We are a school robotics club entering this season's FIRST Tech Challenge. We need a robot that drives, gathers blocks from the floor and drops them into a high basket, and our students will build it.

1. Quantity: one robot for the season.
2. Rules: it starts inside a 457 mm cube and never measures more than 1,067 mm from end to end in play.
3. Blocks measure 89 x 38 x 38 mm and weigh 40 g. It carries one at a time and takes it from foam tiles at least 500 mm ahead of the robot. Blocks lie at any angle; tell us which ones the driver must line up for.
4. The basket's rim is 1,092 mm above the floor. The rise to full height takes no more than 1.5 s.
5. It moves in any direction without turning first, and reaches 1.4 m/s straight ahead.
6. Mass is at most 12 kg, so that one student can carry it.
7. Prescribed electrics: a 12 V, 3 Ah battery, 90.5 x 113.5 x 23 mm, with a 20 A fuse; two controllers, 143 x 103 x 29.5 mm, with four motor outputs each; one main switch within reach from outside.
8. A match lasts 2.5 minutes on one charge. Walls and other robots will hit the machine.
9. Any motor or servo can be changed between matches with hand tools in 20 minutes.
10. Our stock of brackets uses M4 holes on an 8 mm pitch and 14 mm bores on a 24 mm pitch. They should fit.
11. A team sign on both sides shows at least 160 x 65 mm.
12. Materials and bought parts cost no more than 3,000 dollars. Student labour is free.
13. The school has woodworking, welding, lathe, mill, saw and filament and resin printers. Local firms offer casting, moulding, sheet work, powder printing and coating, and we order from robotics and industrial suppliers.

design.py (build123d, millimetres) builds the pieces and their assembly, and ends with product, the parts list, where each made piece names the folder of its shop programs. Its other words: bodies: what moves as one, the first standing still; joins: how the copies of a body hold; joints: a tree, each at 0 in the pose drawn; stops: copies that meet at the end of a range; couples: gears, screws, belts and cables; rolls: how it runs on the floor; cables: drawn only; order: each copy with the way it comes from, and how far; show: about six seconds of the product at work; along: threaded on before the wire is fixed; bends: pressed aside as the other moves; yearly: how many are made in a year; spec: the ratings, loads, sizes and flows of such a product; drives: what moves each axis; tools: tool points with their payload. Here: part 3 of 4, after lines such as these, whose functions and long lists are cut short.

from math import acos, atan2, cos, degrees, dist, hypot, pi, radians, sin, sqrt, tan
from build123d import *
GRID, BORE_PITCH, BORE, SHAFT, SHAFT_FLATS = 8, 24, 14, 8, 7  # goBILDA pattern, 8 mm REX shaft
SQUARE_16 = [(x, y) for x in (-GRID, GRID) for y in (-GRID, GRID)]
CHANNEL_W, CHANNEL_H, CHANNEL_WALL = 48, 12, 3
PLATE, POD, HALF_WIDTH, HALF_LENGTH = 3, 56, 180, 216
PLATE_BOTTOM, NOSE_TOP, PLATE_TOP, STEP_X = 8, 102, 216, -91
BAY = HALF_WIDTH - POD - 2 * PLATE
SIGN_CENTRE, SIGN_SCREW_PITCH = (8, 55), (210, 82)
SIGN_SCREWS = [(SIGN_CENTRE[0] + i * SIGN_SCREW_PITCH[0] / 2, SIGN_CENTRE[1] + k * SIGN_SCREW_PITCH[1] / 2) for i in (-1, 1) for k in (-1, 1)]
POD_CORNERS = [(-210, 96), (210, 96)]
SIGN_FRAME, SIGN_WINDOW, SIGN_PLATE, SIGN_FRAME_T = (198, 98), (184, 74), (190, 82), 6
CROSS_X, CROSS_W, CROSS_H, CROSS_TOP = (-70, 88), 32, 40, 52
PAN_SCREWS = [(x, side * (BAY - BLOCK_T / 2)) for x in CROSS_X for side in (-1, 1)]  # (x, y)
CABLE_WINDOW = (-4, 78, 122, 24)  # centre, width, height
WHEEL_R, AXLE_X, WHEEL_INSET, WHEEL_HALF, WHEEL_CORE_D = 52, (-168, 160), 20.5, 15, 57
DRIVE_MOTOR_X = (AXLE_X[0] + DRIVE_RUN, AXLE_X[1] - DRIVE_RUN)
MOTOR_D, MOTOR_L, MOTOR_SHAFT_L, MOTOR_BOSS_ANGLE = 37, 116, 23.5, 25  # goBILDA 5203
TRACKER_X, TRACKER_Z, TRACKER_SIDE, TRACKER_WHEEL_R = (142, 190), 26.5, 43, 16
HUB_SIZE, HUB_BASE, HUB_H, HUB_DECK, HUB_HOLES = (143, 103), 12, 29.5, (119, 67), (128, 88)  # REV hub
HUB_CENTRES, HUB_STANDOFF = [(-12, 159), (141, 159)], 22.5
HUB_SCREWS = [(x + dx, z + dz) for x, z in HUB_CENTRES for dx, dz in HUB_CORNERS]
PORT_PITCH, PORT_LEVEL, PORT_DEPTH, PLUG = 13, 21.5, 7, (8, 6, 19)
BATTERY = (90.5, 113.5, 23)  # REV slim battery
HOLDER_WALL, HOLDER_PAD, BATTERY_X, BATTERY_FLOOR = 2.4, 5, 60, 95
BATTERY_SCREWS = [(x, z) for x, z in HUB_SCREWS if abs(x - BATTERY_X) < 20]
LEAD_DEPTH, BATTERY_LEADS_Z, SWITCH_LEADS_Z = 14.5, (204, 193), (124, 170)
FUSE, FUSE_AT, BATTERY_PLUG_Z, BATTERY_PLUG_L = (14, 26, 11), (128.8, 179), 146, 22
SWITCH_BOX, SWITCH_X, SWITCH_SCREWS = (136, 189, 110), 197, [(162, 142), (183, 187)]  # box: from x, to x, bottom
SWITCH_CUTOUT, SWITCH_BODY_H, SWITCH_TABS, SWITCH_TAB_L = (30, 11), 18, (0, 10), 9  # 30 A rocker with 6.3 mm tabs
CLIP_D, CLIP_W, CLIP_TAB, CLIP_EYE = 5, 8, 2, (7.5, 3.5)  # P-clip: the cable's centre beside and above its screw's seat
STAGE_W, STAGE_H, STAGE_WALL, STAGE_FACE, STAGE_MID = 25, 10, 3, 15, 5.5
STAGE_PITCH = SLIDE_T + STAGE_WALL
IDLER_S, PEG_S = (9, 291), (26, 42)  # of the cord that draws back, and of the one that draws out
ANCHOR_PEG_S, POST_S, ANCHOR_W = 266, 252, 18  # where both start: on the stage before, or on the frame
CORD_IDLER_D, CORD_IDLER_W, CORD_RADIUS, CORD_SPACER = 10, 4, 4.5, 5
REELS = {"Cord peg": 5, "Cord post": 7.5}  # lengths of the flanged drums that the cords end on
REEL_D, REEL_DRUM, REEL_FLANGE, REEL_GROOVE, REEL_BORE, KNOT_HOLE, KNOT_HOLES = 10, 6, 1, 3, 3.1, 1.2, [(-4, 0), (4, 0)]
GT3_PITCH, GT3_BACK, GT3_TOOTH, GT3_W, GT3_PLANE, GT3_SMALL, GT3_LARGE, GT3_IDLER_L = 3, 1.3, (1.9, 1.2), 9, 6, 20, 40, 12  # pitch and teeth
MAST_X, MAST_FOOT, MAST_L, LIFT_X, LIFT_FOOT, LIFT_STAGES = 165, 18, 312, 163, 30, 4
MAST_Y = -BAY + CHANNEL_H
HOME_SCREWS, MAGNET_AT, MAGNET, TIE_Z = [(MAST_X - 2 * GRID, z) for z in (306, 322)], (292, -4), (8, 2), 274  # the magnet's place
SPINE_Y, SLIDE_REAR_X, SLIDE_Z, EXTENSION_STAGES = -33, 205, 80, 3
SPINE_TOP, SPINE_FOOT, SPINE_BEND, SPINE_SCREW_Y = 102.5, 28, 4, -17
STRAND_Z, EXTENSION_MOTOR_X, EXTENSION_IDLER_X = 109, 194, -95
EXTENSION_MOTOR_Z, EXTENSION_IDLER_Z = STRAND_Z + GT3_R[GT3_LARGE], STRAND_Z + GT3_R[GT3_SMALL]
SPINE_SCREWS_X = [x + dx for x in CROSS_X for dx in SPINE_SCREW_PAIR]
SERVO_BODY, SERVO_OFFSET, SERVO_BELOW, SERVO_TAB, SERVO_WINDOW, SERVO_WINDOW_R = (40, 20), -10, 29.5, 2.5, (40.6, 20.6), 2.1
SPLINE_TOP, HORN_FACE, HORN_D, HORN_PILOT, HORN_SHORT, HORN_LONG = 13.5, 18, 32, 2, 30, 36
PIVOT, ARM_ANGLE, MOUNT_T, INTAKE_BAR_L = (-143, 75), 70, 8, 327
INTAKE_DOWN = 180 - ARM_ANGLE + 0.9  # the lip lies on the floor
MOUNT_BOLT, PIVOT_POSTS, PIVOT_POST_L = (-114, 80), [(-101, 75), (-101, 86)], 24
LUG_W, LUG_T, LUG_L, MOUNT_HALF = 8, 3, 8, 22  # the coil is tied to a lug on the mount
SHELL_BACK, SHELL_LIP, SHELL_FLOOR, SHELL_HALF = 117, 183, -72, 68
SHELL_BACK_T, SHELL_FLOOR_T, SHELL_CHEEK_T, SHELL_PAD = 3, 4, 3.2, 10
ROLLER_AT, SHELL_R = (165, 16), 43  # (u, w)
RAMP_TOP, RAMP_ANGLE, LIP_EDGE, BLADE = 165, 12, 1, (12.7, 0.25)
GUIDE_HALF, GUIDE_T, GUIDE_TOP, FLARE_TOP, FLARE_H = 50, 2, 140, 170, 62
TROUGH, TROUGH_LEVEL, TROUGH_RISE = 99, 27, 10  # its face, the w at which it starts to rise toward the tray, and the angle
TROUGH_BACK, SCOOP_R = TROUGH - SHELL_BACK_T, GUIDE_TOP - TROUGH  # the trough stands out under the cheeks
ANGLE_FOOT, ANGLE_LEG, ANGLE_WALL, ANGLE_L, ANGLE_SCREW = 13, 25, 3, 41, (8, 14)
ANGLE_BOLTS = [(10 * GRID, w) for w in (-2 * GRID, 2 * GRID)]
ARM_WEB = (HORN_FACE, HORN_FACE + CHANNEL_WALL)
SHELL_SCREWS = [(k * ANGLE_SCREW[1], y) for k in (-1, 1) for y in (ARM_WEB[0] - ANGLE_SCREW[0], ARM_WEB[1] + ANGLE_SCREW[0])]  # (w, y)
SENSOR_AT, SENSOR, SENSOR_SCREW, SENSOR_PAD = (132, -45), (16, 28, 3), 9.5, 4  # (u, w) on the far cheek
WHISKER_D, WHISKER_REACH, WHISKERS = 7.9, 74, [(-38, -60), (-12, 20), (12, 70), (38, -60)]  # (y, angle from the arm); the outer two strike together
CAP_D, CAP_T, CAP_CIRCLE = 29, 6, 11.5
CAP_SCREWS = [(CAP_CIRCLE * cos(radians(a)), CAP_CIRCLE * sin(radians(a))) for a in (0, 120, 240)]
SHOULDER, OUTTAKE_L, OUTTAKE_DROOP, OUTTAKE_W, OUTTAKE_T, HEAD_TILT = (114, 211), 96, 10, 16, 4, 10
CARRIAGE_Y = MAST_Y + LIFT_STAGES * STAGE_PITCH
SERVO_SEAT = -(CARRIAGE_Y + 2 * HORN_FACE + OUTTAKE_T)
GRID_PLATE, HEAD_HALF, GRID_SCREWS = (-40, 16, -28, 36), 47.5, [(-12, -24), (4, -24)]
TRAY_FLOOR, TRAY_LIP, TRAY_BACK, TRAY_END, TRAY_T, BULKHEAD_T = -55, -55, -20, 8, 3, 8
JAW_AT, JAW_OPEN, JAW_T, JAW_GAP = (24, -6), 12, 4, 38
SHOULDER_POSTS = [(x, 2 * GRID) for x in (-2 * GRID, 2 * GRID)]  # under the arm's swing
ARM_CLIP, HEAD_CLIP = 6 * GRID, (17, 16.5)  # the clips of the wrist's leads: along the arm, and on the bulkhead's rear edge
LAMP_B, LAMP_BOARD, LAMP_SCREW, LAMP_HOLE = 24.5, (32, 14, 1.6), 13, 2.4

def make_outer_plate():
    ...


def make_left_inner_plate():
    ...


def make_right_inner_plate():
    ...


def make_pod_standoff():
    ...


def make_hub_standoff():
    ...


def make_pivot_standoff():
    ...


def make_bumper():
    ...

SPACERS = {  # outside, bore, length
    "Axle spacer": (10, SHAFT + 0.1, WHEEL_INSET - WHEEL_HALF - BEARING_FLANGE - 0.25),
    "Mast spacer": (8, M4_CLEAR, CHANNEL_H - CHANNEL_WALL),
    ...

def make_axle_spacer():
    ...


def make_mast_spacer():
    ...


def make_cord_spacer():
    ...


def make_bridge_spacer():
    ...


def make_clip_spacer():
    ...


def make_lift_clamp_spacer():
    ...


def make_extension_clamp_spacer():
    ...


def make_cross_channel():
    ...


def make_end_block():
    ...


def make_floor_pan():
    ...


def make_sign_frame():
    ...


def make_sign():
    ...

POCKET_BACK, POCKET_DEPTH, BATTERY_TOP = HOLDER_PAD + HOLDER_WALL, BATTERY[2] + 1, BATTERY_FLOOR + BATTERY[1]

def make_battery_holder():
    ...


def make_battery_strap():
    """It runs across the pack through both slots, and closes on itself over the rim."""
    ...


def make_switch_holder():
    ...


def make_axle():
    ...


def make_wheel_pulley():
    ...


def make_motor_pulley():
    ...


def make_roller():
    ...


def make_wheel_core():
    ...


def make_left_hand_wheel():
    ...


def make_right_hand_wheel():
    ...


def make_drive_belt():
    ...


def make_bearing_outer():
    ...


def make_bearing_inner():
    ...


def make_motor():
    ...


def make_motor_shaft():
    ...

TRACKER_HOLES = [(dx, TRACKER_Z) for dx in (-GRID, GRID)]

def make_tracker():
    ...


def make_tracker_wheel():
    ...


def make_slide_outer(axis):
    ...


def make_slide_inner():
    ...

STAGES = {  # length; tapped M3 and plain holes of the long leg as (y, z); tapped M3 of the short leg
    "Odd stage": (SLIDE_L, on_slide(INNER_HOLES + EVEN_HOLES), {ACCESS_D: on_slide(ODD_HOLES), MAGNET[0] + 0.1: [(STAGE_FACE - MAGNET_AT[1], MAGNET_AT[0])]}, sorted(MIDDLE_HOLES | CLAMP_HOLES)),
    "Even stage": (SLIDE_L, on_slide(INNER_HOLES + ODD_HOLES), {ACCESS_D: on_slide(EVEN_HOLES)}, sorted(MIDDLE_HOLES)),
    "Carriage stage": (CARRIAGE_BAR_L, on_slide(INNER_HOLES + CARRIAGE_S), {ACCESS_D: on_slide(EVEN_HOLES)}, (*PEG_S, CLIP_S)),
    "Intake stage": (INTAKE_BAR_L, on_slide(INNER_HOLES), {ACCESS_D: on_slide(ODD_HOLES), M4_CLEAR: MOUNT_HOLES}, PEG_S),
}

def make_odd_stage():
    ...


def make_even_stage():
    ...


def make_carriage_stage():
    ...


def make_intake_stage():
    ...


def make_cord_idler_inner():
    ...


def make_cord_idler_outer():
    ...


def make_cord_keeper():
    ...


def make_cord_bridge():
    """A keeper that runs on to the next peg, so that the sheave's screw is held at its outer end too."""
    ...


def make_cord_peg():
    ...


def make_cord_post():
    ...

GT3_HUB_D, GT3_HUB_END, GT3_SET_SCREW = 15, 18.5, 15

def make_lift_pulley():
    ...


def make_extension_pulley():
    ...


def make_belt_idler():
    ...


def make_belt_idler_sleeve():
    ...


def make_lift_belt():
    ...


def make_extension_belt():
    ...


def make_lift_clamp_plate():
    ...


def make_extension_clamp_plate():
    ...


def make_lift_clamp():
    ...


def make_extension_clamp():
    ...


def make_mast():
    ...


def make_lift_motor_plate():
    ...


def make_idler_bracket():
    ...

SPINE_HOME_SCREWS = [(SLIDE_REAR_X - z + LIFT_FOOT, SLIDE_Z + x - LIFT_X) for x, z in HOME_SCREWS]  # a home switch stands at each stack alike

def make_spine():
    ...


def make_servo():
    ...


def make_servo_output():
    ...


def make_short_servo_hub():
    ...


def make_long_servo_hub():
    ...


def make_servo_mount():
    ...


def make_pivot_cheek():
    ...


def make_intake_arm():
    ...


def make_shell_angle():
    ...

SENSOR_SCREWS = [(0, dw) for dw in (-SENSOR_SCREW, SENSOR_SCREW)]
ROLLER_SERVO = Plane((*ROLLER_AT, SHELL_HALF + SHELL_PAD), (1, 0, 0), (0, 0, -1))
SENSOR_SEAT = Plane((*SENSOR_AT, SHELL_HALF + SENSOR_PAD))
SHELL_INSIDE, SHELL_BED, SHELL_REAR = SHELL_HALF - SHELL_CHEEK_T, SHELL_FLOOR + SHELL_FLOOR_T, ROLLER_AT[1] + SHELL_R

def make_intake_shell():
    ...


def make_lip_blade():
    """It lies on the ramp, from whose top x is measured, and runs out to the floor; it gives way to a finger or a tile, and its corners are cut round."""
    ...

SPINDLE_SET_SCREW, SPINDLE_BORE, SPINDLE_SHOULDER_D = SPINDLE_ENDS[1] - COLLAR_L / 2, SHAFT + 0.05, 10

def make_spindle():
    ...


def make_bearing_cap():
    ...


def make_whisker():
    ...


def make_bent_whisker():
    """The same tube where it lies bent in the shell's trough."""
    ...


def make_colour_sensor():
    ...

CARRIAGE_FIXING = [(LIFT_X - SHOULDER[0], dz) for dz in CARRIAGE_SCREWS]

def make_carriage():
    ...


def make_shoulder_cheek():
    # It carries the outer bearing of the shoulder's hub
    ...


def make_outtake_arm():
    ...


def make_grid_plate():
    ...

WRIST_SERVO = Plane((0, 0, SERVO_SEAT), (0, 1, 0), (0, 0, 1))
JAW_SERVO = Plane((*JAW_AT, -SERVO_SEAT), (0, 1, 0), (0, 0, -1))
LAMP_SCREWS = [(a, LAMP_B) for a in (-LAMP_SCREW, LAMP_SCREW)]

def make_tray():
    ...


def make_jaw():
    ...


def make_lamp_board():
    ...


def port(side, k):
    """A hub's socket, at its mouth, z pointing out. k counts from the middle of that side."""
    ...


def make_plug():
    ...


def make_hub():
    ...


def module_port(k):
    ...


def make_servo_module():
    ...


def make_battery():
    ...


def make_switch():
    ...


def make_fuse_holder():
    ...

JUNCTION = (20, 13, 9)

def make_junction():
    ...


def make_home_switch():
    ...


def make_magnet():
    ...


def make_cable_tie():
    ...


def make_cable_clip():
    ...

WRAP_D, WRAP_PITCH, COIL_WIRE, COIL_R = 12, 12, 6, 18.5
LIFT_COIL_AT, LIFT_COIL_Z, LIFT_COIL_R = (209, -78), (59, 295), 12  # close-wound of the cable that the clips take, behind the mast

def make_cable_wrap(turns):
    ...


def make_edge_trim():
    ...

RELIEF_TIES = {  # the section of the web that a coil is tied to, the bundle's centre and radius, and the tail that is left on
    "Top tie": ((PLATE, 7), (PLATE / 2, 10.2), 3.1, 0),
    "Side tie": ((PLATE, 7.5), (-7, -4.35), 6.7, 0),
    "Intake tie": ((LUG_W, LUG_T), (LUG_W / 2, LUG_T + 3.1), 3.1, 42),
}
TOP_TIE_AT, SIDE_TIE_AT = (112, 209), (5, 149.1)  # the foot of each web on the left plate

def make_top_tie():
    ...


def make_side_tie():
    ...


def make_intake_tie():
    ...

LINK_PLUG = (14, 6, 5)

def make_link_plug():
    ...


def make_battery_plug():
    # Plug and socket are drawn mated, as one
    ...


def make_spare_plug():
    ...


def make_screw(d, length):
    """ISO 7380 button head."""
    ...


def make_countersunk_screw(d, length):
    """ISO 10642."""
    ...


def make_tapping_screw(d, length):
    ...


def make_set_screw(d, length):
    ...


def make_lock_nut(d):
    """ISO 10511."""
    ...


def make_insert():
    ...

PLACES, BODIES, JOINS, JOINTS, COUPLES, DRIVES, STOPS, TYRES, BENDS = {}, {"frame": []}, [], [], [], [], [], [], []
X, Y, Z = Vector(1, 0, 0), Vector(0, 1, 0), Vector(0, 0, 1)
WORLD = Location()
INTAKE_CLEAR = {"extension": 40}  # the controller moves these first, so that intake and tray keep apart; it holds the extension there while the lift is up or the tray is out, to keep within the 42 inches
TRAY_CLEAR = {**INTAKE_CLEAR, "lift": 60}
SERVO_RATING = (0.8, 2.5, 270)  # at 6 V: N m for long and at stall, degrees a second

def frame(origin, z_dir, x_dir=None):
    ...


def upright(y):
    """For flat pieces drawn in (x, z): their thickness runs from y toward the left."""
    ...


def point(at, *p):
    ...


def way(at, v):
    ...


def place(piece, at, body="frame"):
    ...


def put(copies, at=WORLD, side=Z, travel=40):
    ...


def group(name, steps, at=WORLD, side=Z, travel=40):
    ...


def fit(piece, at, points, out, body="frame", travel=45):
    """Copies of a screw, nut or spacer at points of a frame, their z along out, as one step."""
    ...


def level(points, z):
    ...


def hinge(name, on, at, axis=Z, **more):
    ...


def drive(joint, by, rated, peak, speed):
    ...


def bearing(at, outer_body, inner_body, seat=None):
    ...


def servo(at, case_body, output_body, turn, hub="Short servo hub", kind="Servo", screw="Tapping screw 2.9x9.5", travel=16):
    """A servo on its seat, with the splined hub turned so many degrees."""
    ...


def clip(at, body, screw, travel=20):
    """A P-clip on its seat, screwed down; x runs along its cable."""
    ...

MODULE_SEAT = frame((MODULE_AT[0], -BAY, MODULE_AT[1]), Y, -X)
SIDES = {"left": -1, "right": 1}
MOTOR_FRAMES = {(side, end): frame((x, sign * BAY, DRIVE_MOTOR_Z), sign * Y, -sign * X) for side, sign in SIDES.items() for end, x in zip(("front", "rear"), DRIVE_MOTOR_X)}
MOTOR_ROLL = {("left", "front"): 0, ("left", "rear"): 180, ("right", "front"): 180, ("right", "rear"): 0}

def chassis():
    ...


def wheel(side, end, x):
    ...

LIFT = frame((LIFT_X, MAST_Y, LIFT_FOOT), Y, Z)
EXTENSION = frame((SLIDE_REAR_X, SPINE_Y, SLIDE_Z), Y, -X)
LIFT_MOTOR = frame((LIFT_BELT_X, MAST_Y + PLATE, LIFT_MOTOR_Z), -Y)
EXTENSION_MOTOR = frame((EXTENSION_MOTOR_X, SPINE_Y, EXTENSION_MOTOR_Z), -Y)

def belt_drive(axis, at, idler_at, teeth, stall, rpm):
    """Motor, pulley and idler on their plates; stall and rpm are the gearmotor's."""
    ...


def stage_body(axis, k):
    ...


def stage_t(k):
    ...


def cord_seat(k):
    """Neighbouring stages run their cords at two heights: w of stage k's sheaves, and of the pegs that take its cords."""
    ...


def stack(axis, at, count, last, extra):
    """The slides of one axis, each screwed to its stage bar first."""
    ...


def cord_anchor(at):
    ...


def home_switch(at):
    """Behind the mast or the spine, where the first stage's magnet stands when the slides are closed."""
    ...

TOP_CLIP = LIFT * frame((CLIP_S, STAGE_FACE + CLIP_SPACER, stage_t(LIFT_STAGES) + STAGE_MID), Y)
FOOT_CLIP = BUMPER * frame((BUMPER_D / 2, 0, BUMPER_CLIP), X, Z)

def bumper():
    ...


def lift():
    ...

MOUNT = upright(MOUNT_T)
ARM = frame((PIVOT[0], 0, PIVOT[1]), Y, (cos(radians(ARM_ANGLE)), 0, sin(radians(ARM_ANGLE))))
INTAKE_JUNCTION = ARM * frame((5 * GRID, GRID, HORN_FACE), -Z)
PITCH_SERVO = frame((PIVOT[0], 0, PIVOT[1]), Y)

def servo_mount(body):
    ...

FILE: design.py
def extension():
    motor_steps, idler_steps, belt_step = belt_drive("extension", EXTENSION_MOTOR, frame((EXTENSION_IDLER_X, SPINE_Y - PLATE, EXTENSION_IDLER_Z), -Y), GT3_LARGE, 2.4, 312)
    steps = group("spine", [put(place("Spine", upright(SPINE_Y)))] + motor_steps + idler_steps + cord_anchor(EXTENSION) + home_switch(EXTENSION) + [belt_step], travel=300)
    steps.append(fit("Screw M4x12", WORLD, [(x, SPINE_SCREW_Y, CROSS_TOP + PLATE) for x in SPINE_SCREWS_X], Z))
    steps.append(fit("Lock nut M4", WORLD, [(x, SPINE_SCREW_Y, CROSS_TOP - CHANNEL_WALL) for x in SPINE_SCREWS_X], -Z))
    steps += [put(place("Floor pan", Pos(0, 0, PLATE_BOTTOM)), side=-Z), fit("Screw M4x8", WORLD, level(PAN_SCREWS, PLATE_BOTTOM), -Z)]
    return steps + stack("extension", EXTENSION, EXTENSION_STAGES, "Intake stage", servo_mount)


def intake_head():
    """The shell with its sensor, roller servo, spindle and whiskers."""
    shell = place("Intake shell", ARM, "intake")
    angles = [place("Shell angle", ARM * frame((TROUGH_BACK, 0, y), -k * Y, k * Z), "intake") for y, k in zip(ARM_WEB, (-1, 1))]
    steps = [put(shell), put(angles, ARM, -X)]
    steps.append(fit("Countersunk screw M3x6", ARM, [(TROUGH, w, y) for w, y in SHELL_SCREWS], X, "intake"))
    sensor, ramp = ARM * SENSOR_SEAT.location, ARM * Pos(RAMP_TOP, SHELL_BED) * Rot(0, 0, -RAMP_ANGLE)
    steps += [put(place("Colour sensor", sensor, "intake"), sensor), fit("Tapping screw 2.9x9.5", sensor, level(SENSOR_SCREWS, SENSOR[2]), Z, "intake")]
    steps.append(put(blade := place("Lip blade", ramp, "intake"), ramp, X))
    JOINS.append([blade, shell, "glue"])
    unit, _, more = servo(ARM * ROLLER_SERVO.location, "intake", "roller", 0, kind="Roller servo")
    axis = ARM * Pos(*ROLLER_AT, 0)
    spindle = place("Spindle", axis, "roller")
    steps += more + [put(spindle, axis, -Z, 130), fit("Set screw M4x4", axis, [(SHAFT_FLATS / 2 + 4, 0, SPINDLE_SET_SCREW)], X, "roller")]
    cap_at = axis * frame((0, 0, -SHELL_HALF), -Z)
    cap = place("Bearing cap", cap_at, "intake")
    rings = bearing(axis * Pos(0, 0, -SHELL_HALF), "intake", "roller", cap)
    steps += group("bearing cap", [put(cap), put(rings, axis)], cap_at)
    steps.append(fit("Screw M3x16", cap_at, level(CAP_SCREWS, CAP_T), Z, "intake"))
    for du, dw in CAP_SCREWS:
        nut = place("Lock nut M3", axis * Pos(du, dw, SHELL_CHEEK_T - SHELL_HALF), "intake")
        steps.append({"put": [nut], "path": [way(axis, 10 * Z), way(axis, 90 * X)]})
    whiskers = [place("Whisker" if WHISKER_REACH * cos(radians(angle)) < ROLLER_AT[0] - TROUGH else "Bent whisker", axis * Pos(0, 0, y) * Rot(0, 0, angle), "roller") for y, angle in WHISKERS]
    JOINS.extend([name, spindle, "press"] for name in whiskers)
    BENDS.extend([name, shell] for name in whiskers)
    BENDS.extend([name, "Jaw-1"] for name, (y, _) in zip(whiskers, WHISKERS) if y > -GUIDE_HALF / 2)  # they flick past it while they hand a block over
    hinge("roller", "intake", axis)
    drive("roller", unit, 0.15, 0.46, 230 * 6)
    return steps + [{"put": whiskers, "in_place": "threaded"}]


def intake():
    carrier = stage_body("extension", EXTENSION_STAGES)
    unit, _, steps = servo(PITCH_SERVO, carrier, "intake", -ARM_ANGLE, "Long servo hub")
    hinge("intake", carrier, ARM, -Z, range=[-14, INTAKE_DOWN], after=INTAKE_CLEAR)
    drive("intake", unit, *SERVO_RATING)
    steps += [put(place("Intake arm", ARM * Pos(0, 0, HORN_FACE), "intake"), ARM, Z, 25), fit("Screw M4x8", ARM, level(SQUARE_16, ARM_WEB[1]), Z, "intake")]
    outside = MOUNT_T + PIVOT_POST_L + PLATE
    cheek = place("Pivot cheek", upright(outside), carrier)
    rings = bearing(ARM * Pos(0, 0, outside), carrier, "intake", cheek)
    steps += group("pivot cheek", [put(cheek), put(rings, ARM)], ARM, Z, 20) + [fit("Screw M4x10", upright(outside), level(PIVOT_POSTS, 0), -Z, carrier)]
    steps += group("intake head", intake_head(), ARM, X, 60)
    steps += [fit("Screw M4x16", ARM, level(ANGLE_BOLTS, ARM_WEB[0] - ANGLE_WALL), -Z, "intake", 20), fit("Lock nut M4", ARM, level(ANGLE_BOLTS, ARM_WEB[1] + ANGLE_WALL), Z, "intake")]
    return steps + [put(place("Junction", INTAKE_JUNCTION, "intake"), INTAKE_JUNCTION), fit("Screw M3x8", INTAKE_JUNCTION, [(0, 0, -CHANNEL_WALL)], -Z, "intake")]


CARRIAGE = frame((SHOULDER[0], CARRIAGE_Y, SHOULDER[1]), Y)
LIFT_JUNCTION = CARRIAGE * frame((-3 * GRID, 0, 0), -Z, Y)
SHOULDER_SERVO = CARRIAGE * Rot(0, 0, 180)
OUTTAKE = SHOULDER_SERVO * Rot(0, 0, -OUTTAKE_DROOP) * Pos(0, 0, HORN_FACE)
HEAD = frame(point(OUTTAKE, OUTTAKE_L, 0, -CARRIAGE_Y - HORN_FACE), -Y) * Rot(0, 0, -HEAD_TILT)

WRIST_CLIPS = (OUTTAKE * Pos(ARM_CLIP, 0, OUTTAKE_T), HEAD * frame((*HEAD_CLIP, SERVO_SEAT + BULKHEAD_T / 2), X, -Z))


def outtake_head():
    """The tray with wrist, jaw, lamp, arm and grid plates."""
    steps = [put(place("Tray", HEAD, "wrist"))]
    unit, _, more = servo(HEAD * WRIST_SERVO.location, "wrist", "shoulder", OUTTAKE_DROOP + HEAD_TILT - 90, travel=14)
    hinge("wrist", "shoulder", HEAD, -Z, range=[-55, 125], after=TRAY_CLEAR)
    drive("wrist", unit, *SERVO_RATING)
    steps += more
    unit, horn, more = servo(HEAD * JAW_SERVO.location, "wrist", "jaw", JAW_OPEN - 90, travel=14)
    hinge("jaw", "wrist", horn, range=[-JAW_OPEN - 2, 30], after=INTAKE_CLEAR)
    drive("jaw", unit, *SERVO_RATING)
    jaw_at = horn * Pos(0, 0, HORN_FACE)
    steps += more + [put(place("Jaw", jaw_at, "jaw"), jaw_at, Z, 70), fit("Screw M4x10", jaw_at, level(SQUARE_16, JAW_T), Z, "jaw")]
    lamp = SERVO_SEAT + BULKHEAD_T
    steps += [put(place("Lamp board", HEAD * Pos(0, LAMP_B, lamp), "wrist"), HEAD), fit("Tapping screw 2.2x6.5", HEAD, level(LAMP_SCREWS, lamp + LAMP_BOARD[2]), Z, "wrist")]
    steps += clip(WRIST_CLIPS[1], "wrist", "Tapping screw 2.9x9.5")
    arm = [put(place("Outtake arm", OUTTAKE, "shoulder")), put(place("Cable clip", WRIST_CLIPS[0], "shoulder"), OUTTAKE)]
    arm += [fit("Screw M3x10", WRIST_CLIPS[0], [(0, 0, -OUTTAKE_T)], -Z, "shoulder"), fit("Lock nut M3", WRIST_CLIPS[0], [(0, 0, CLIP_TAB)], Z, "shoulder")]
    steps += group("outtake arm", arm, HEAD) + [fit("Screw M4x10", OUTTAKE * Pos(OUTTAKE_L, 0, 0), level(SQUARE_16, 0), -Z, "shoulder")]
    plates = [place("Grid plate", HEAD * Pos(0, 0, z), "wrist") for z in (HEAD_HALF, -HEAD_HALF - PLATE)]
    rings = bearing(HEAD * Pos(0, 0, HEAD_HALF + PLATE), "wrist", "shoulder", plates[0])
    steps += group("wrist bearing", [put(plates[0]), put(rings, HEAD)], HEAD) + [put(plates[1], HEAD, -Z)]
    return steps + [fit("Tapping screw 2.9x9.5", HEAD, level(GRID_SCREWS, k * (HEAD_HALF + PLATE)), k * Z, "wrist") for k in (1, -1)]


def outtake():
    carrier = stage_body("lift", LIFT_STAGES)
    unit, _, more = servo(SHOULDER_SERVO, carrier, "shoulder", -OUTTAKE_DROOP, "Long servo hub", screw="Screw M3x6")
    hinge("shoulder", carrier, CARRIAGE, range=[0, 200], after=TRAY_CLEAR)
    drive("shoulder", unit, *SERVO_RATING)
    more += [put(place("Junction", LIFT_JUNCTION, carrier), LIFT_JUNCTION), fit("Screw M3x8", LIFT_JUNCTION, [(0, 0, -CHANNEL_WALL)], -Z, carrier)]
    more += [fit("Pivot standoff", CARRIAGE, level(SHOULDER_POSTS, CHANNEL_WALL), Z, carrier), fit("Screw M4x10", CARRIAGE, level(SHOULDER_POSTS, 0), -Z, carrier)]
    steps = group("carriage", [put(place("Carriage", CARRIAGE, carrier))] + more, CARRIAGE)
    steps.append(fit("Screw M3x6", CARRIAGE, level(CARRIAGE_FIXING, CHANNEL_WALL), Z, carrier))
    steps += group("outtake head", outtake_head(), CARRIAGE, Z, 20)
    steps.append(fit("Screw M4x10", OUTTAKE, level(SQUARE_16, OUTTAKE_T), Z, "shoulder"))
    seat = CARRIAGE * Pos(0, 0, CHANNEL_WALL + PIVOT_POST_L)
    cheek = place("Shoulder cheek", seat, carrier)
    rings = bearing(seat * Pos(0, 0, PLATE), carrier, "shoulder", cheek)
    return steps + group("shoulder cheek", [put(cheek), put(rings, seat)], seat, Z, 20) + [fit("Screw M4x10", seat, level(SHOULDER_POSTS, PLATE), Z, carrier)]


HUBS = [upright(PLATE + HUB_STANDOFF + HUB_BASE - HALF_WIDTH) * Pos(x, z, 0) for x, z in HUB_CENTRES]
RIGHT_WALL = upright(HALF_WIDTH - PLATE)
SWITCH = Pos(SWITCH_X, HALF_WIDTH - PLATE - LEAD_DEPTH, PLATE_TOP)


def pod_cover(side):
    """An outer plate with what it carries, and its sign."""
    sign = SIDES[side]
    out = sign * Y
    at = upright(sign * (HALF_WIDTH - PLATE / 2) + PLATE / 2)
    steps = [put(place("Outer plate", at))]
    if side == "left":
        steps += [fit("Hub standoff", at, level(HUB_SCREWS, 0), -Z), fit("Screw M3x8", at, level(HUB_SCREWS, PLATE), Z)]
        steps += [put([place(name, hub) for name, hub in zip(("Expansion hub", "Control hub"), HUBS)], side=Y)]
        steps += [fit("Screw M3x20", at, level(HUB_SCREWS, -HUB_STANDOFF - HUB_BASE), -Z)]
    else:
        holders = [place(name, RIGHT_WALL) for name in ("Battery holder", "Switch holder")]
        steps += [put(holders, side=-Y), fit("Tapping screw 2.9x9.5", at, level(BATTERY_SCREWS + SWITCH_SCREWS, 0), -Z)]
        switch, battery = place("Main switch", SWITCH), place("Battery", RIGHT_WALL * Pos(BATTERY_X, BATTERY_FLOOR, POCKET_BACK + 0.5))
        strap = place("Battery strap", RIGHT_WALL)
        JOINS.extend([[switch, holders[1], "snap"], [battery, holders[0], "rests"], [strap, holders[0], "tie"]])
        steps += [put(switch), put(battery, travel=130), {"put": [strap], "in_place": "tied"}]
    steps = group(side + " cover", steps, side=out, travel=60)
    steps.append(fit("Screw M4x10", WORLD, [(x, sign * HALF_WIDTH, z) for x, z in POD_CORNERS + [(x, WHEEL_R) for x in AXLE_X]], out))
    board = frame((SIGN_CENTRE[0], sign * HALF_WIDTH, SIGN_CENTRE[1]), out)
    steps += [put(place("Sign", board), board), put(place("Sign frame", board), board)]
    return steps + [fit("Screw M4x16", WORLD, [(x, sign * (HALF_WIDTH + SIGN_FRAME_T), z) for x, z in SIGN_SCREWS], out)]


ORDER = chassis() + lift() + extension() + bumper() + outtake() + intake()
for side in SIDES:
    ORDER += wheel(side, "front", AXLE_X[0]) + wheel(side, "rear", AXLE_X[1]) + pod_cover(side)


# ---- Cords and leads

CABLES, PLUGS = [], []
RED, BLACK, WHITE, ORANGE = "#b02a2a plastic", "black rubber", "white plastic", "#e0903a plastic"
SERVO_CORES, MOTOR_LEADS = (BLACK, RED, WHITE), (3.4, 2.5)  # a motor's power and encoder leads are sleeved


def rounded(d, *legs):
    """Legs (body, corner, corner, ...) as points with directions, each corner bent at 3.5 diameters."""
    stations = [(leg[0], Vector(*p)) for leg in legs for p in leg[1:]]
    runs = [b - a for (_, a), (_, b) in zip(stations, stations[1:])]
    cuts = [0] + [3.5 * d * tan(radians(a.get_angle(b)) / 2) for a, b in zip(runs, runs[1:])] + [0]
    room = [min(1, 0.96 * run.length / max(a + b, 0.01)) for run, a, b in zip(runs, cuts, cuts[1:])]
    marks = [(*stations[0], runs[0])]
    for k in range(1, len(runs)):
        (body, corner), cut = stations[k], cuts[k] * min(room[k - 1], room[k])
        marks += [(body, corner + run.normalized() * sign * cut, run) for sign, run in ((-1, runs[k - 1]), (1, runs[k]))] if cut > 0.5 else [(body, corner, runs[k])]
    return marks + [(*stations[-1], runs[-1])]


def cable(d, finish, marks):
    CABLES.append({"d": d, "finish": finish, "through": [[body, [round(v, 2) for v in p], [round(v, 3) for v in along.normalized()]] for body, p, along in marks]})


def lead(d, finish, *legs):
    cable(d, finish, rounded(d, *legs))


def cores(finishes, *legs, row=0):
    """A lead of thin cores side by side; row is its place in a bundle."""
    marks = rounded(2.2, *legs)
    for k, finish in enumerate(finishes):
        aside = Vector(0.65, 0.65, 0.65) * (k - (len(finishes) - 1) / 2) + Vector(0.8, 0, -0.8) * row
        cable(1.1, finish, [(body, p + aside, along) for body, p, along in marks])


def coil(centre_line, turns, start, bodies, radius=COIL_R):
    """A coiled cable round a curve; start points from the curve to its first turn."""
    marks, count, out = [], round(4 * turns), Vector(*start)
    for k in range(count + 1):
        along = centre_line % (k / count)
        out = (out - along * out.dot(along)).normalized()
        onward = out.cross(along)
        marks.append((bodies[k // 4 * 4 * len(bodies) // (count + 1)], centre_line @ (k / count) + out * radius, onward * 2 * pi * radius + along * centre_line.length / turns))
        out = onward
    return marks


def cords(axis, at, count):
    """Round each middle stage, one cord draws the next stage out and one draws it back. Each ends on a peg of its own, which sets its length and tension."""
    # The cords are braided polyethylene (UHMWPE) that breaks at 1,000 N
    reach = STAGE_PITCH - REEL_DRUM / 2 - 0.5
    for k in range(1, count):
        w, mid = cord_seat(k) + CORD_IDLER_W / 2, stage_t(k) + STAGE_MID
        for s, peg, sign in zip(IDLER_S, PEG_S, (-1, 1)):
            anchor = (POST_S + sign * (REEL_DRUM / 2 + 0.5), ANCHOR_W, REELS["Cord post"] - REEL_FLANGE - 0.5) if k == 1 else (ANCHOR_PEG_S, w, mid - reach)
            wrap = [((s, w, mid - CORD_RADIUS), sign * X), ((s + sign * CORD_RADIUS, w, mid), Z), ((s, w, mid + CORD_RADIUS), -sign * X)]
            marks = [(k - 1, anchor, sign * X)] + [(k, *mark) for mark in wrap] + [(k + 1, (peg, w, mid + reach), -sign * X)]
            cable(1, "grey plastic", [(stage_body(axis, n), Vector(*point(at, *p)), Vector(*way(at, along))) for n, p, along in marks])


def seat_plug(unit, at, straight):
    """Seats a plug; gives the lead's last corner and its end."""
    PLUGS.append(put(name := place("Plug", at), at, Z, PORT_DEPTH + 1))
    JOINS.append([name, unit, "press"])
    return [point(at, 0, 0, PLUG[2] - PORT_DEPTH + z) for z in (straight, 0)]


def plug(hub, side, k, straight=13):
    """Only the sockets at the plate's open edges are used, where a finger reaches."""
    return seat_plug(("Expansion hub-1", "Control hub-1")[hub], HUBS[hub] * port(side, k), straight)


def module_plug(k, straight=22):
    return seat_plug("Servo power module-1", MODULE_SEAT * module_port(k), straight)


BEHIND_HUBS = -134  # y of the leads that run along the hubs' backs


def round_hub(hub, side, k, straight=13):
    """From behind a hub round its edge into a socket."""
    corner, end = plug(hub, side, k, straight)
    return [(corner[0], BEHIND_HUBS, corner[2]), corner, end]


def through(at, *stations):
    """Points on the line through a P-clip's eye."""
    return [point(at, x, *CLIP_EYE) for x in stations]


def motor_socket(at, roll, k, rear=False):
    """Where the power (k = 0) or the encoder lead (1) leaves a gearmotor."""
    return point(at * Rot(0, 0, roll + MOTOR_BOSS_ANGLE), 21.7, 2.7 - 5.4 * k, (3 if rear else 15) - MOTOR_L)


def servo_lead(at, straight=12):
    return [point(at, SERVO_OFFSET + SERVO_BODY[0] / 2 + x, 0, 4 - SERVO_BELOW) for x in (straight, 0)]


def to_hub_rear(n):
    """Under the spine, up the bay in lane n, and along the control hub's back to its n-th rear socket."""
    last = round_hub(1, "rear", n - 2)
    x, z = 130 - 4 * n, last[0][2]
    return [(x, -75, 21), (x, -80, z), (x, BEHIND_HUBS, z), *last]


def to_hub_top(x, z, k):
    """Out of the bay at x and z, up the control hub's back and over its top."""
    last = round_hub(1, "top", k)
    return [(x, -92, z), (x, BEHIND_HUBS + 5, z), (last[0][0], BEHIND_HUBS + 5, z + 40), *last]

def chassis_leads():
    middle, window_z = sum(DRIVE_MOTOR_X) / 2, CABLE_WINDOW[1]
    sockets = [("top", k - 3.5) for k in range(6)] + [("front", 0), ("front", 1)]
    for n, (key, rise) in enumerate(((("left", "front"), -48), (("right", "front"), -66), (("left", "rear"), -66), (("right", "rear"), -48))):
        for k, d in enumerate(MOTOR_LEADS):
            start = motor_socket(MOTOR_FRAMES[key], MOTOR_ROLL[key], k, key[0] == "right")
            last = round_hub(0, *sockets[2 * n + k])
            x, y, window_x = middle + (2.2 if n > 1 else -2.2), rise - 7 * k, last[0][0] if n < 3 else PORT_PITCH * k - 51
            lead(d, BLACK, ("frame", start, (start[0], -24, start[2]), (x, y, start[2]), (x, y - 4, window_z), (window_x, -104, window_z), (window_x, BEHIND_HUBS, window_z), *last))
    for k, d in enumerate(MOTOR_LEADS):
        x, y, z = motor_socket(LIFT_MOTOR, 180, k)
        lead(d, BLACK, ("frame", (x, y, z), (x, -25 - 5 * k, z), (130 - 4 * k, -35 - 5 * k, 21), *to_hub_rear(k)))
        x, y, z = motor_socket(EXTENSION_MOTOR, 180, k)
        lead(d, BLACK, ("frame", (x, y, z), (x, 55 - 6 * k, z), (122 - 4 * k, 45 - 6 * k, 90), (122 - 4 * k, 40 - 6 * k, 21), *to_hub_rear(k + 2)))
    for k, x in enumerate(TRACKER_X):
        lane = 133 + 3 * k
        lead(2.5, BLACK, ("frame", (x, BAY - TRACKER_SIDE, 40), (x, 58 - 4 * k, 40), (lane, 30, 40), (lane, -92, 40), *to_hub_top(lane, 120 - 6 * k, 2.5 + k)))
    # The battery lifts out with its fuse once its strap is open and its plug pulled; from the plug, plus runs through the switch to the control hub
    y, battery, (fx, fz), pz = HALF_WIDTH - PLATE - LEAD_DEPTH, BATTERY_X + BATTERY[0] / 2, FUSE_AT, BATTERY_PLUG_Z
    (plus, minus), (low, high), feed, mx, into = BATTERY_LEADS_Z, SWITCH_LEADS_Z, to_hub_rear(4), fx - 5, y - 14
    fuse, out = place("Fuse holder", RIGHT_WALL * Pos(fx, fz, LEAD_DEPTH)), into - BATTERY_PLUG_L
    PLUGS.extend([put(fuse), put(place("Battery plug", frame(((fx + mx) / 2, into, pz), Y)), side=-Y)])
    JOINS.append([fuse, "Switch holder-1", "rests"])
    tabs = [[point(SWITCH, x, 0, -SWITCH_BODY_H - SWITCH_TAB_L - z) for z in (0, 19)] for x in SWITCH_TABS]
    lead(2.8, RED, ("frame", (battery, y, plus), (fx, y, plus), (fx, y, fz + FUSE[1] / 2)))
    lead(2.8, RED, ("frame", (fx, y, fz - FUSE[1] / 2), (fx, y, pz), (fx, into, pz)))
    lead(2.8, BLACK, ("frame", (battery, y, minus), (116, y, minus), (116, y, pz + 18), (mx, y, pz), (mx, into, pz)))
    lead(2.8, RED, ("frame", (fx, out, pz), (fx, out - 12, pz), (fx, out - 12, low), (fx - 4, y, low), (150, y, low), (150, y, high), *tabs[0][::-1]))
    down = lambda dy: [(114, 70 + dy, 70), (114, 60 + dy, 21)]
    lead(2.8, RED, ("frame", *tabs[1], (214, 139, 140), (160, 107, 110), *down(4), *feed))
    lead(2.8, BLACK, ("frame", (mx, out, pz), (mx, 100, pz), *down(0), *[(x - 2, y, z + 2) for x, y, z in feed[:-1]], feed[-1]))
    # A Y-lead from the control hub's one XT30 outlet feeds the other hub and the servo module; RS485 between the hubs, its spare length hanging outside; the two home switches
    behind, *outlet = round_hub(1, "top", -3.5, 19)
    lead(4, RED, ("frame", *outlet[::-1], *plug(0, "top", 3.5, 19)))
    link = Pos(74, -190, 206) * Rot(0, 80, 0)
    PLUGS.append(put(place("Link plug", link), side=-Y))
    above, below = ([point(link, k * (LINK_PLUG[0] / 2 + x), 0, 0) for x in (0, 12)] for k in (-1, 1))
    spare = [(112, -186, 228), (128, -187, 205), (100, -187, 166), (74, -187, 146), (60, -187, 164), (82, -188, 176)]
    lead(2.5, WHITE, ("frame", *plug(1, "top", -1.5, 25)[::-1], *spare, *below[::-1]))
    lead(2.5, WHITE, ("frame", *above, (64, -180, 232), *plug(0, "top", 2.5, 27)))
    corner, end = module_plug(-0.5)
    lead(4, BLACK, ("frame", end, corner, (corner[0], -122, 190), behind, *outlet))
    x, y = HOME_SCREWS[0][0] + 3, MAST_Y - CHANNEL_WALL - 3.5
    lead(2.5, "#d9a0a0 plastic", ("frame", (x, y, HOME_SCREWS[0][1] - 5), (x, y, 290), (x - 2, -116, 280), (x - 2, -116, 268), (154, -128, 240), *plug(1, "top", -2.5, 19)))
    (x, z), y = SPINE_HOME_SCREWS[0], SPINE_Y - PLATE - 3.5
    lead(2.5, BLACK, ("frame", (x + 5, y, z + 3), (108, y, z + 3), (108, -92, z + 3), *to_hub_top(108, 112, 1.5)))
    tip = (-98, -192, 74)
    PLUGS.append(put(place("Spare plug", Pos(*tip)), side=-Y))
    lead(3, ORANGE, ("frame", *plug(0, "front", -2, 17)[::-1], (-116, -196, 104), (tip[0], tip[1], tip[2] + 10), tip))


def wrap(piece, start, end, body):
    PLUGS.append({"put": [place(piece, frame(start, Vector(*end) - Vector(*start), Vector(*end).sub(start).cross(Z)), body)], "in_place": "wound"})


def relieve(name, at, on, body="frame"):
    """Ties a coil's end down, so that its pull doesn't reach the plugs; gives the cable's centre in the tie."""
    PLUGS.append({"put": [tie := place(name, at, body)], "in_place": "tied"})
    JOINS.append([tie, on, "tie"])
    return Vector(*point(at, *RELIEF_TIES[name][1], 0))


def junction_leads(at, k):
    """Where the k-th of four leads leaves a junction, and its first corner."""
    return [point(at, JUNCTION[0] / 2 + x, 3 * k - 4.5, JUNCTION[2] / 2) for x in (0, 10)]


def intake_leads():
    carrier = stage_body("extension", EXTENSION_STAGES)
    line = Spline((70, -90, 216), (30, -90, 213), (-8, -90, 194), (-62, -88, 134), (-108, -92, 108))
    turns = coil(line, 25.25, (0, -1, 0), ["frame"] + [stage_body("extension", k + 1) for k in range(EXTENSION_STAGES)])
    first, sleeve = turns[0], (Vector(-111, -67, 95), Vector(-139, -17, 100))
    wrap("Cable wrap", *sleeve, carrier)
    fixed = relieve("Top tie", frame((TOP_TIE_AT[0], -HALF_WIDTH, TOP_TIE_AT[1]), X), "Outer plate-1")
    moving = relieve("Intake tie", MOUNT * Pos(PIVOT[0] - LUG_W / 2, PIVOT[1] + MOUNT_HALF - LUG_T, MOUNT_T + LUG_L / 2), "Servo mount-1", carrier)
    # The sensor's cores leave the jacket beside the hub; the jacket ends just beyond the moving tie
    start, end = fixed + X * 9, moving + Y * 5
    head = rounded(COIL_WIRE, ("frame", *module_plug(0.5, 70)[::-1], (start.X + 12, -122, 218), start + X * 14, fixed - X * 42, first[1] - first[2].normalized() * 30, first[1]))
    cable(COIL_WIRE, BLACK, head[:-1] + turns + [(carrier, p, sleeve[1] - sleeve[0]) for p in sleeve] + [(carrier, p, Y) for p in (moving, end)])
    lead(2.5, BLACK, ("frame", start, start + X * 14, *plug(1, "top", 0.5, 15)))
    cores(SERVO_CORES, (carrier, end, end + Y * 8, (-128, 9, 114), (-116, -25.5, 110), (-116, -25.5, PIVOT[1]), servo_lead(PITCH_SERVO)[1]))
    # A slack loop of 120 lies between the tie and the junction, which are never more than 55 apart
    for row, finishes in zip((-1, 1), (SERVO_CORES, SERVO_CORES + (ORANGE,))):
        cores(finishes, (carrier, end, end + Vector(0, 5, 2), end + Vector(0, 6, 14)), ("intake", point(ARM, 60, 38, 2), point(ARM, 74, 28, 2), point(ARM, 72, 8, 8), *junction_leads(INTAKE_JUNCTION, 1.5 + row / 2)[::-1]), row=row / 2)
    sensor = [point(ARM * SENSOR_SEAT.location, x, 0, 6.5) for x in (-20, -7)]
    cores(SERVO_CORES + (ORANGE,), ("intake", *junction_leads(INTAKE_JUNCTION, 3), point(ARM, 64, 30, 9), point(ARM, 76, 30, 50), point(ARM, 104, -12, 76), *sensor))
    servo_end = servo_lead(ARM * ROLLER_SERVO.location)
    cores(SERVO_CORES, ("intake", *junction_leads(INTAKE_JUNCTION, 0), point(ARM, 66, 32, 13), point(ARM, 80, 34, 60), point(ARM, 112, 34, 103), point(ARM, 187, 34, 103), *servo_end))


def signal_lead():
    """The coiled lead outside the left plate carries RS485 (A, B and ground) from the expansion hub's second bus socket to the servo module."""
    sleeve = (Vector(-101, -187, 112), Vector(22, -187, 150))
    along = sleeve[1] - sleeve[0]
    wrap("Long cable wrap", *sleeve, "frame")
    relieve("Side tie", frame((SIDE_TIE_AT[0], -HALF_WIDTH, SIDE_TIE_AT[1]), X), "Outer plate-1")
    JOINS.append(["Side tie-1", "Long cable wrap-1", "tie"])
    turns = coil(Line((36, -187 - COIL_R, 153), (36, -187 - COIL_R, 221)), 11, (0, 1, 0), ["frame"])
    corner, end = module_plug(1.5)
    tail = rounded(COIL_WIRE, ("frame", turns[-1][1], turns[-1][1] + Vector(32, 0, 5), (corner[0] + 2, -124, 226), (corner[0], -122, 160), corner, end))
    cable(COIL_WIRE, BLACK, [("frame", sleeve[0] + along * k / 4, along) for k in range(5)] + turns + tail[1:])
    cores((ORANGE, RED, BLACK), ("frame", sleeve[0], sleeve[0] - along * 0.07, (-104, -184, 134), *plug(0, "front", -1)))


def outtake_leads():
    carrier = stage_body("lift", LIFT_STAGES)
    # The lift's coil is 236 long closed and 1156 at the top, a third of its 3.6 m of cable; it pulls about 2 N, which a clip takes at each end
    bodies, (low, high) = ["frame"] + [stage_body("lift", k + 1) for k in range(LIFT_STAGES)], LIFT_COIL_Z
    turns = coil(Line((*LIFT_COIL_AT, low), (*LIFT_COIL_AT, high)), round(4 * (high - low) / CLIP_D) / 4, (0, -1, 0), bodies, LIFT_COIL_R)
    bend, foot = through(FOOT_CLIP, 26, -CLIP_W / 2)
    head = rounded(CLIP_D, ("frame", *module_plug(-1.5, 20)[::-1], (140, -64, 122), (140, bend[1], bend[2]), bend, foot))
    top, bend = through(TOP_CLIP, -CLIP_W / 2, 23)
    entry = [point(LIFT_JUNCTION, -JUNCTION[0] / 2 - x, 0, JUNCTION[2] / 2) for x in (22, 0)]
    tail = rounded(CLIP_D, (carrier, top, bend, (168, -58, bend[2]), (168, -58, 262), (124, -58, 266), *entry))
    body, last, onward = turns[-1]
    cable(CLIP_D, BLACK, head + turns[:-1] + [(body, last + Z * 2, onward + Z * 30)] + tail)
    x, y, z = servo_lead(SHOULDER_SERVO)[1]
    cores(SERVO_CORES, (carrier, *junction_leads(LIFT_JUNCTION, 0), (x - 16, y, z - 22), (x - 16, y, z), (x, y, z)))
    # The head's leads cross the shoulder on its axis. At the wrist a slack loop of 95 lies between two clips, which are never more than 65 apart
    on_arm, on_head, y = through(WRIST_CLIPS[0], -12, 14), through(WRIST_CLIPS[1], -11.5, 12), -19
    lamp = [point(HEAD, 0, LAMP_B + b, SERVO_SEAT + BULKHEAD_T + 3) for b in (17, LAMP_BOARD[1] / 2)]
    ends = (servo_lead(HEAD * WRIST_SERVO.location), servo_lead(HEAD * JAW_SERVO.location), [point(HEAD, 6, 41, 14), *lamp])
    for k, (finishes, end) in enumerate(zip((SERVO_CORES, SERVO_CORES, (BLACK, RED)), ends)):
        start = junction_leads(LIFT_JUNCTION, k + 1)[0]
        under = [(start[0], start[1], SHOULDER[1] - 36), (SHOULDER[0], y + 16, SHOULDER[1] - 36), (SHOULDER[0], y + 16, SHOULDER[1])]
        arm = [(SHOULDER[0], y, SHOULDER[1]), point(OUTTAKE, 22, CLIP_EYE[0], y - CARRIAGE_Y - HORN_FACE), *on_arm]
        cores(finishes, (carrier, start, *under), ("shoulder", *arm), ("wrist", point(HEAD, 30, 58, 36), point(HEAD, 10, 56, 37), *on_head, *end), row=k - 1)


# 12 V rail: the NiMH battery, 20 A by its fuse, through its plug and the 30 A main switch to the control hub, and on to the expansion hub and the servo module.
# The switch cuts every drive. The wheels slip at 3.5 A a motor. Each hub has four bridges of 20 A peak, for motors of 9.2 A stall, and makes 3.3 V for sensors.
# 6 V rail: the servo module gives 15 A, against 14.6 A with all five servos stalled and the lamp lit. It makes their pulses and switches the lamp, as RS485 on the outer coil commands.
# Expansion hub: four drive motors with their encoders, by the leads through the bay.
# Control hub: lift and extension motors with their encoders, both tracking pods, both home switches, RS485 to the other hub, the colour sensor by the inner coil.
# Servo module: pitch and roller servos by the inner coil; shoulder, wrist and jaw servos and lamp by the lift's coil.
#   In each of these the servos share two cores of 0.75 square mm, which lose 0.7 V with one servo stalled, and a junction splits them.
cords("lift", LIFT, LIFT_STAGES)
cords("extension", EXTENSION, EXTENSION_STAGES)
chassis_leads()
intake_leads()
signal_lead()
outtake_leads()
ORDER += PLUGS


if __name__ == "__main__":

    def copies(name, piece):
        return [at * piece for at in PLACES[name]]

    assembly = Compound(children=[
        *copies("Outer plate", make_outer_plate()),  # Outer plate
        *copies("Left inner plate", make_left_inner_plate()),  # Left inner plate
        *copies("Right inner plate", make_right_inner_plate()),  # Right inner plate
        *copies("Pod standoff", make_pod_standoff()),  # Pod standoff
        *copies("Cross channel", make_cross_channel()),  # Cross channel
        *copies("End block", make_end_block()),  # End block
        *copies("Floor pan", make_floor_pan()),  # Floor pan
        *copies("Bumper", make_bumper()),  # Bumper
        *copies("Sign frame", make_sign_frame()),  # Sign frame
        *copies("Sign", make_sign()),  # Sign
        *copies("Battery holder", make_battery_holder()),  # Battery holder
        *copies("Switch holder", make_switch_holder()),  # Switch holder
        *copies("Hub standoff", make_hub_standoff()),  # Hub standoff
        *copies("Axle", make_axle()),  # Axle
        *copies("Axle spacer", make_axle_spacer()),  # Axle spacer
        *copies("Wheel pulley", make_wheel_pulley()),  # Wheel pulley
        *copies("Motor pulley", make_motor_pulley()),  # Motor pulley
        *copies("Mast", make_mast()),  # Mast
        *copies("Mast spacer", make_mast_spacer()),  # Mast spacer
        *copies("Lift motor plate", make_lift_motor_plate()),  # Lift motor plate
        *copies("Idler bracket", make_idler_bracket()),  # Idler bracket
        *copies("Spine", make_spine()),  # Spine
        *copies("Odd stage", make_odd_stage()),  # Odd stage
        *copies("Even stage", make_even_stage()),  # Even stage
        *copies("Carriage stage", make_carriage_stage()),  # Carriage stage
        *copies("Intake stage", make_intake_stage()),  # Intake stage
        *copies("Cord spacer", make_cord_spacer()),  # Cord spacer
        *copies("Bridge spacer", make_bridge_spacer()),  # Bridge spacer
        *copies("Cord post", make_cord_post()),  # Cord post
        *copies("Cord peg", make_cord_peg()),  # Cord peg
        *copies("Cord keeper", make_cord_keeper()),  # Cord keeper
        *copies("Cord bridge", make_cord_bridge()),  # Cord bridge
        *copies("Clip spacer", make_clip_spacer()),  # Clip spacer
        *copies("Lift clamp", make_lift_clamp()),  # Lift clamp
        *copies("Extension clamp", make_extension_clamp()),  # Extension clamp
        *copies("Lift clamp plate", make_lift_clamp_plate()),  # Lift clamp plate
        *copies("Extension clamp plate", make_extension_clamp_plate()),  # Extension clamp plate
        *copies("Lift clamp spacer", make_lift_clamp_spacer()),  # Lift clamp spacer
        *copies("Extension clamp spacer", make_extension_clamp_spacer()),  # Extension clamp spacer
        *copies("Servo mount", make_servo_mount()),  # Servo mount
        *copies("Pivot standoff", make_pivot_standoff()),  # Pivot standoff
        *copies("Pivot cheek", make_pivot_cheek()),  # Pivot cheek
        *copies("Intake arm", make_intake_arm()),  # Intake arm
        *copies("Shell angle", make_shell_angle()),  # Shell angle
        *copies("Intake shell", make_intake_shell()),  # Intake shell
        *copies("Spindle", make_spindle()),  # Spindle
        *copies("Bearing cap", make_bearing_cap()),  # Bearing cap
        *copies("Carriage", make_carriage()),  # Carriage
        *copies("Shoulder cheek", make_shoulder_cheek()),  # Shoulder cheek
        *copies("Outtake arm", make_outtake_arm()),  # Outtake arm
        *copies("Grid plate", make_grid_plate()),  # Grid plate
        *copies("Tray", make_tray()),  # Tray
        *copies("Jaw", make_jaw()),  # Jaw
        *copies("Lamp board", make_lamp_board()),  # Lamp board
        *copies("Left-hand wheel", make_left_hand_wheel()),  # Left-hand wheel
        *copies("Right-hand wheel", make_right_hand_wheel()),  # Right-hand wheel
        *copies("Wheel core", make_wheel_core()),  # Wheel core
        *copies("Roller", make_roller()),  # Roller
        *copies("Bearing outer ring", make_bearing_outer()),  # Bearing outer ring
        *copies("Bearing inner ring", make_bearing_inner()),  # Bearing inner ring
        *copies("Drive belt", make_drive_belt()),  # Drive belt
        *copies("Drive motor", make_motor()),  # Drive motor
        *copies("Drive motor shaft", make_motor_shaft()),  # Drive motor shaft
        *copies("Lift motor", make_motor()),  # Lift motor
        *copies("Lift motor shaft", make_motor_shaft()),  # Lift motor shaft
        *copies("Extension motor", make_motor()),  # Extension motor
        *copies("Extension motor shaft", make_motor_shaft()),  # Extension motor shaft
        *copies("Tracking pod", make_tracker()),  # Tracking pod
        *copies("Tracking wheel", make_tracker_wheel()),  # Tracking wheel
        *copies("Lift slide outer", make_slide_outer("lift")),  # Lift slide outer
        *copies("Lift slide inner", make_slide_inner()),  # Lift slide inner
        *copies("Extension slide outer", make_slide_outer("extension")),  # Extension slide outer
        *copies("Extension slide inner", make_slide_inner()),  # Extension slide inner
        *copies("Cord idler", make_cord_idler_outer()),  # Cord idler
        *copies("Cord idler ring", make_cord_idler_inner()),  # Cord idler ring
        *copies("Lift pulley", make_lift_pulley()),  # Lift pulley
        *copies("Extension pulley", make_extension_pulley()),  # Extension pulley
        *copies("Belt idler", make_belt_idler()),  # Belt idler
        *copies("Belt idler sleeve", make_belt_idler_sleeve()),  # Belt idler sleeve
        *copies("Lift belt", make_lift_belt()),  # Lift belt
        *copies("Extension belt", make_extension_belt()),  # Extension belt
        *copies("Servo", make_servo()),  # Servo
        *copies("Servo output", make_servo_output()),  # Servo output
        *copies("Roller servo", make_servo()),  # Roller servo
        *copies("Roller servo output", make_servo_output()),  # Roller servo output
        *copies("Short servo hub", make_short_servo_hub()),  # Short servo hub
        *copies("Long servo hub", make_long_servo_hub()),  # Long servo hub
        *copies("Whisker", make_whisker()),  # Whisker
        *copies("Bent whisker", make_bent_whisker()),  # Bent whisker
        *copies("Lip blade", make_lip_blade()),  # Lip blade
        *copies("Colour sensor", make_colour_sensor()),  # Colour sensor
        *copies("Control hub", make_hub()),  # Control hub
        *copies("Expansion hub", make_hub()),  # Expansion hub
        *copies("Servo power module", make_servo_module()),  # Servo power module
        *copies("Battery", make_battery()),  # Battery
        *copies("Battery strap", make_battery_strap()),  # Battery strap
        *copies("Main switch", make_switch()),  # Main switch
        *copies("Fuse holder", make_fuse_holder()),  # Fuse holder
        *copies("Junction", make_junction()),  # Junction
        *copies("Home switch", make_home_switch()),  # Home switch
        *copies("Magnet", make_magnet()),  # Magnet
        *copies("Plug", make_plug()),  # Plug
        *copies("Battery plug", make_battery_plug()),  # Battery plug
        *copies("Edge trim", make_edge_trim()),  # Edge trim
        *copies("Top tie", make_top_tie()),  # Top tie
        *copies("Side tie", make_side_tie()),  # Side tie
        *copies("Intake tie", make_intake_tie()),  # Intake tie
        *copies("Link plug", make_link_plug()),  # Link plug
        *copies("Cable clip", make_cable_clip()),  # Cable clip
        *copies("Spare plug", make_spare_plug()),  # Spare plug
        *copies("Cable tie", make_cable_tie()),  # Cable tie
        *copies("Cable wrap", make_cable_wrap(4)),  # Cable wrap
        *copies("Long cable wrap", make_cable_wrap(10)),  # Long cable wrap
        *copies("Screw M3x6", make_screw(3, 6)),  # Screw M3x6
        *copies("Screw M3x8", make_screw(3, 8)),  # Screw M3x8
        *copies("Screw M3x10", make_screw(3, 10)),  # Screw M3x10
        *copies("Screw M3x12", make_screw(3, 12)),  # Screw M3x12
        *copies("Screw M3x14", make_screw(3, 14)),  # Screw M3x14
        *copies("Screw M3x16", make_screw(3, 16)),  # Screw M3x16
        *copies("Screw M3x20", make_screw(3, 20)),  # Screw M3x20
        *copies("Screw M3x25", make_screw(3, 25)),  # Screw M3x25
        *copies("Screw M3x30", make_screw(3, 30)),  # Screw M3x30
        *copies("Screw M4x8", make_screw(4, 8)),  # Screw M4x8
        *copies("Screw M4x10", make_screw(4, 10)),  # Screw M4x10
        *copies("Screw M4x12", make_screw(4, 12)),  # Screw M4x12
        *copies("Screw M4x16", make_screw(4, 16)),  # Screw M4x16
        *copies("Screw M4x20", make_screw(4, 20)),  # Screw M4x20
        *copies("Screw M4x25", make_screw(4, 25)),  # Screw M4x25
        *copies("Screw M4x35", make_screw(4, 35)),  # Screw M4x35
        *copies("Countersunk screw M3x6", make_countersunk_screw(3, 6)),  # Countersunk screw M3x6
        *copies("Countersunk screw M4x10", make_countersunk_screw(4, 10)),  # Countersunk screw M4x10
        *copies("Tapping screw 2.9x9.5", make_tapping_screw(2.9, 9.5)),  # Tapping screw 2.9x9.5
        *copies("Tapping screw 2.2x6.5", make_tapping_screw(2.2, 6.5)),  # Tapping screw 2.2x6.5
        *copies("Set screw M4x4", make_set_screw(4, 4)),  # Set screw M4x4
        *copies("Lock nut M3", make_lock_nut(3)),  # Lock nut M3
        *copies("Lock nut M4", make_lock_nut(4)),  # Lock nut M4
        *copies("Insert M4x5", make_insert()),  # Insert M4x5
    ])


def made(material, finish, *names):
    return {name: {"folder": name.lower().replace(" ", "_"), "material": material, "finish": finish} for name in names}


def bought(name, material, finish, grams, threads=()):
    return {"bought": name, "material": material, "finish": finish, "grams": grams, "threads": list(threads)}


def thread(d, start, end):
    return {"male": False, "d": d, "pitch": {3: 0.5, 4: 0.7}[d], "from": list(start), "to": list(end)}


def motor_pieces(piece, rating, grams):
    name = f"DC gear motor 12 V, 9.2 A stall, goBILDA 5203, {rating}, with encoder"
    return {
        piece: bought(name, "steel", "steel", grams, [thread(4, (x, y, 0), (x, y, -8)) for x, y in SQUARE_16]),
        piece + " shaft": bought(name, "steel", "steel", 12, [thread(4, (0, 0, MOTOR_SHAFT_L), (0, 0, MOTOR_SHAFT_L - 10))]),
    }


def servo_pieces(piece, name):
    return {piece: bought(name, "aluminium", "#55575b paint", 58), piece + " output": bought(name, "steel", "steel", 2, [thread(3, (0, 0, SPLINE_TOP), (0, 0, 3.5))])}


STANDARDS = {"Screw": "ISO7380", "Countersunk screw": "ISO10642", "Tapping screw": "TAPPING", "Set screw": "ISO4026", "Lock nut": "ISO10511", "Insert": "INSERT"}
MECANUM, BALL_BEARING, SLIDE = "mecanum wheel 104 mm, from a set of four", "flanged ball bearing 8 x 14 x 5", "two-member ball slide 20 x 8 x 300, stroke "
TRACKER, CORD_IDLER, BELT_IDLER = "odometry pod, sprung 32 mm omni wheel, 2000 counts", "V-groove ball bearing 3 x 10 x 4", "3GT idler pulley 20 teeth, 9 wide, on ball bearings"
HORN_THREADS = [thread(4, (x, y, HORN_FACE), (x, y, 12)) for x, y in SQUARE_16]
PULLEY_THREAD = [thread(4, (GT3_HUB_D / 2, 0, GT3_SET_SCREW), (SHAFT_FLATS / 2, 0, GT3_SET_SCREW))]
TRACKER_THREADS = [thread(4, *ends) for s, z in TRACKER_HOLES for a in [TRACKER_SIDE / 2] for ends in (((s, a, z), (s, a - 8, z)), ((a, s, z), (a - 8, s, z)))]

product = {
    "name": "FTC competition robot",
    "yearly": 1,
    "pieces": {
        **made("aluminium 6061-T6", "aluminium", "Outer plate", "Left inner plate", "Right inner plate", "Lift motor plate", "Idler bracket", "Pivot cheek", "Outtake arm", "Grid plate", "End block"),
        **made("aluminium 6061-T6", "aluminium", "Shoulder cheek", "Lift clamp plate", "Extension clamp plate"),
        **made("aluminium 6061-T6", "aluminium", "Pod standoff", "Hub standoff", "Pivot standoff", "Spindle", "Bearing cap", "Bumper", *SPACERS, *REELS),
        **made("aluminium 6063-T6", "aluminium", "Cross channel", "Mast", "Intake arm", "Carriage", "Shell angle", "Cord keeper", "Cord bridge", *STAGES),
        **made("aluminium 5052-H32", "black paint", "Spine"),
        **made("stainless steel 303", "stainless steel", "Axle"),
        **made("PC", "clear", "Floor pan"),
        **made("acrylic", "#2d55a0 plastic", "Sign"),
        **made("PETG", "#6f819f plastic", "Sign frame"),
        **made("PETG", "#94b4d0 plastic", "Battery holder", "Switch holder"),
        **made("PA12", "#16161b plastic", "Intake shell", "Wheel pulley", "Motor pulley", "Lift clamp", "Extension clamp"),
        **made("PETG", "#d8322a plastic", "Servo mount"),
        **made("PETG", "#1c55a5 plastic", "Tray", "Jaw"),
        **made("FR4", "green plastic", "Lamp board"),
        "Left-hand wheel": bought(MECANUM, "aluminium", "#c9a02c paint", 76),
        "Right-hand wheel": bought(MECANUM, "aluminium", "#c9a02c paint", 76),
        "Wheel core": bought(MECANUM, "ABS", "black plastic", 60),
        "Roller": bought(MECANUM, "rubber", "#2c2c30 rubber", 10),
        "Bearing outer ring": bought(BALL_BEARING, "steel", "steel", 2),
        "Bearing inner ring": bought(BALL_BEARING, "steel", "steel", 1),
        "Drive belt": bought("timing belt HTD 400-5M-9", "rubber", "black rubber", 14),
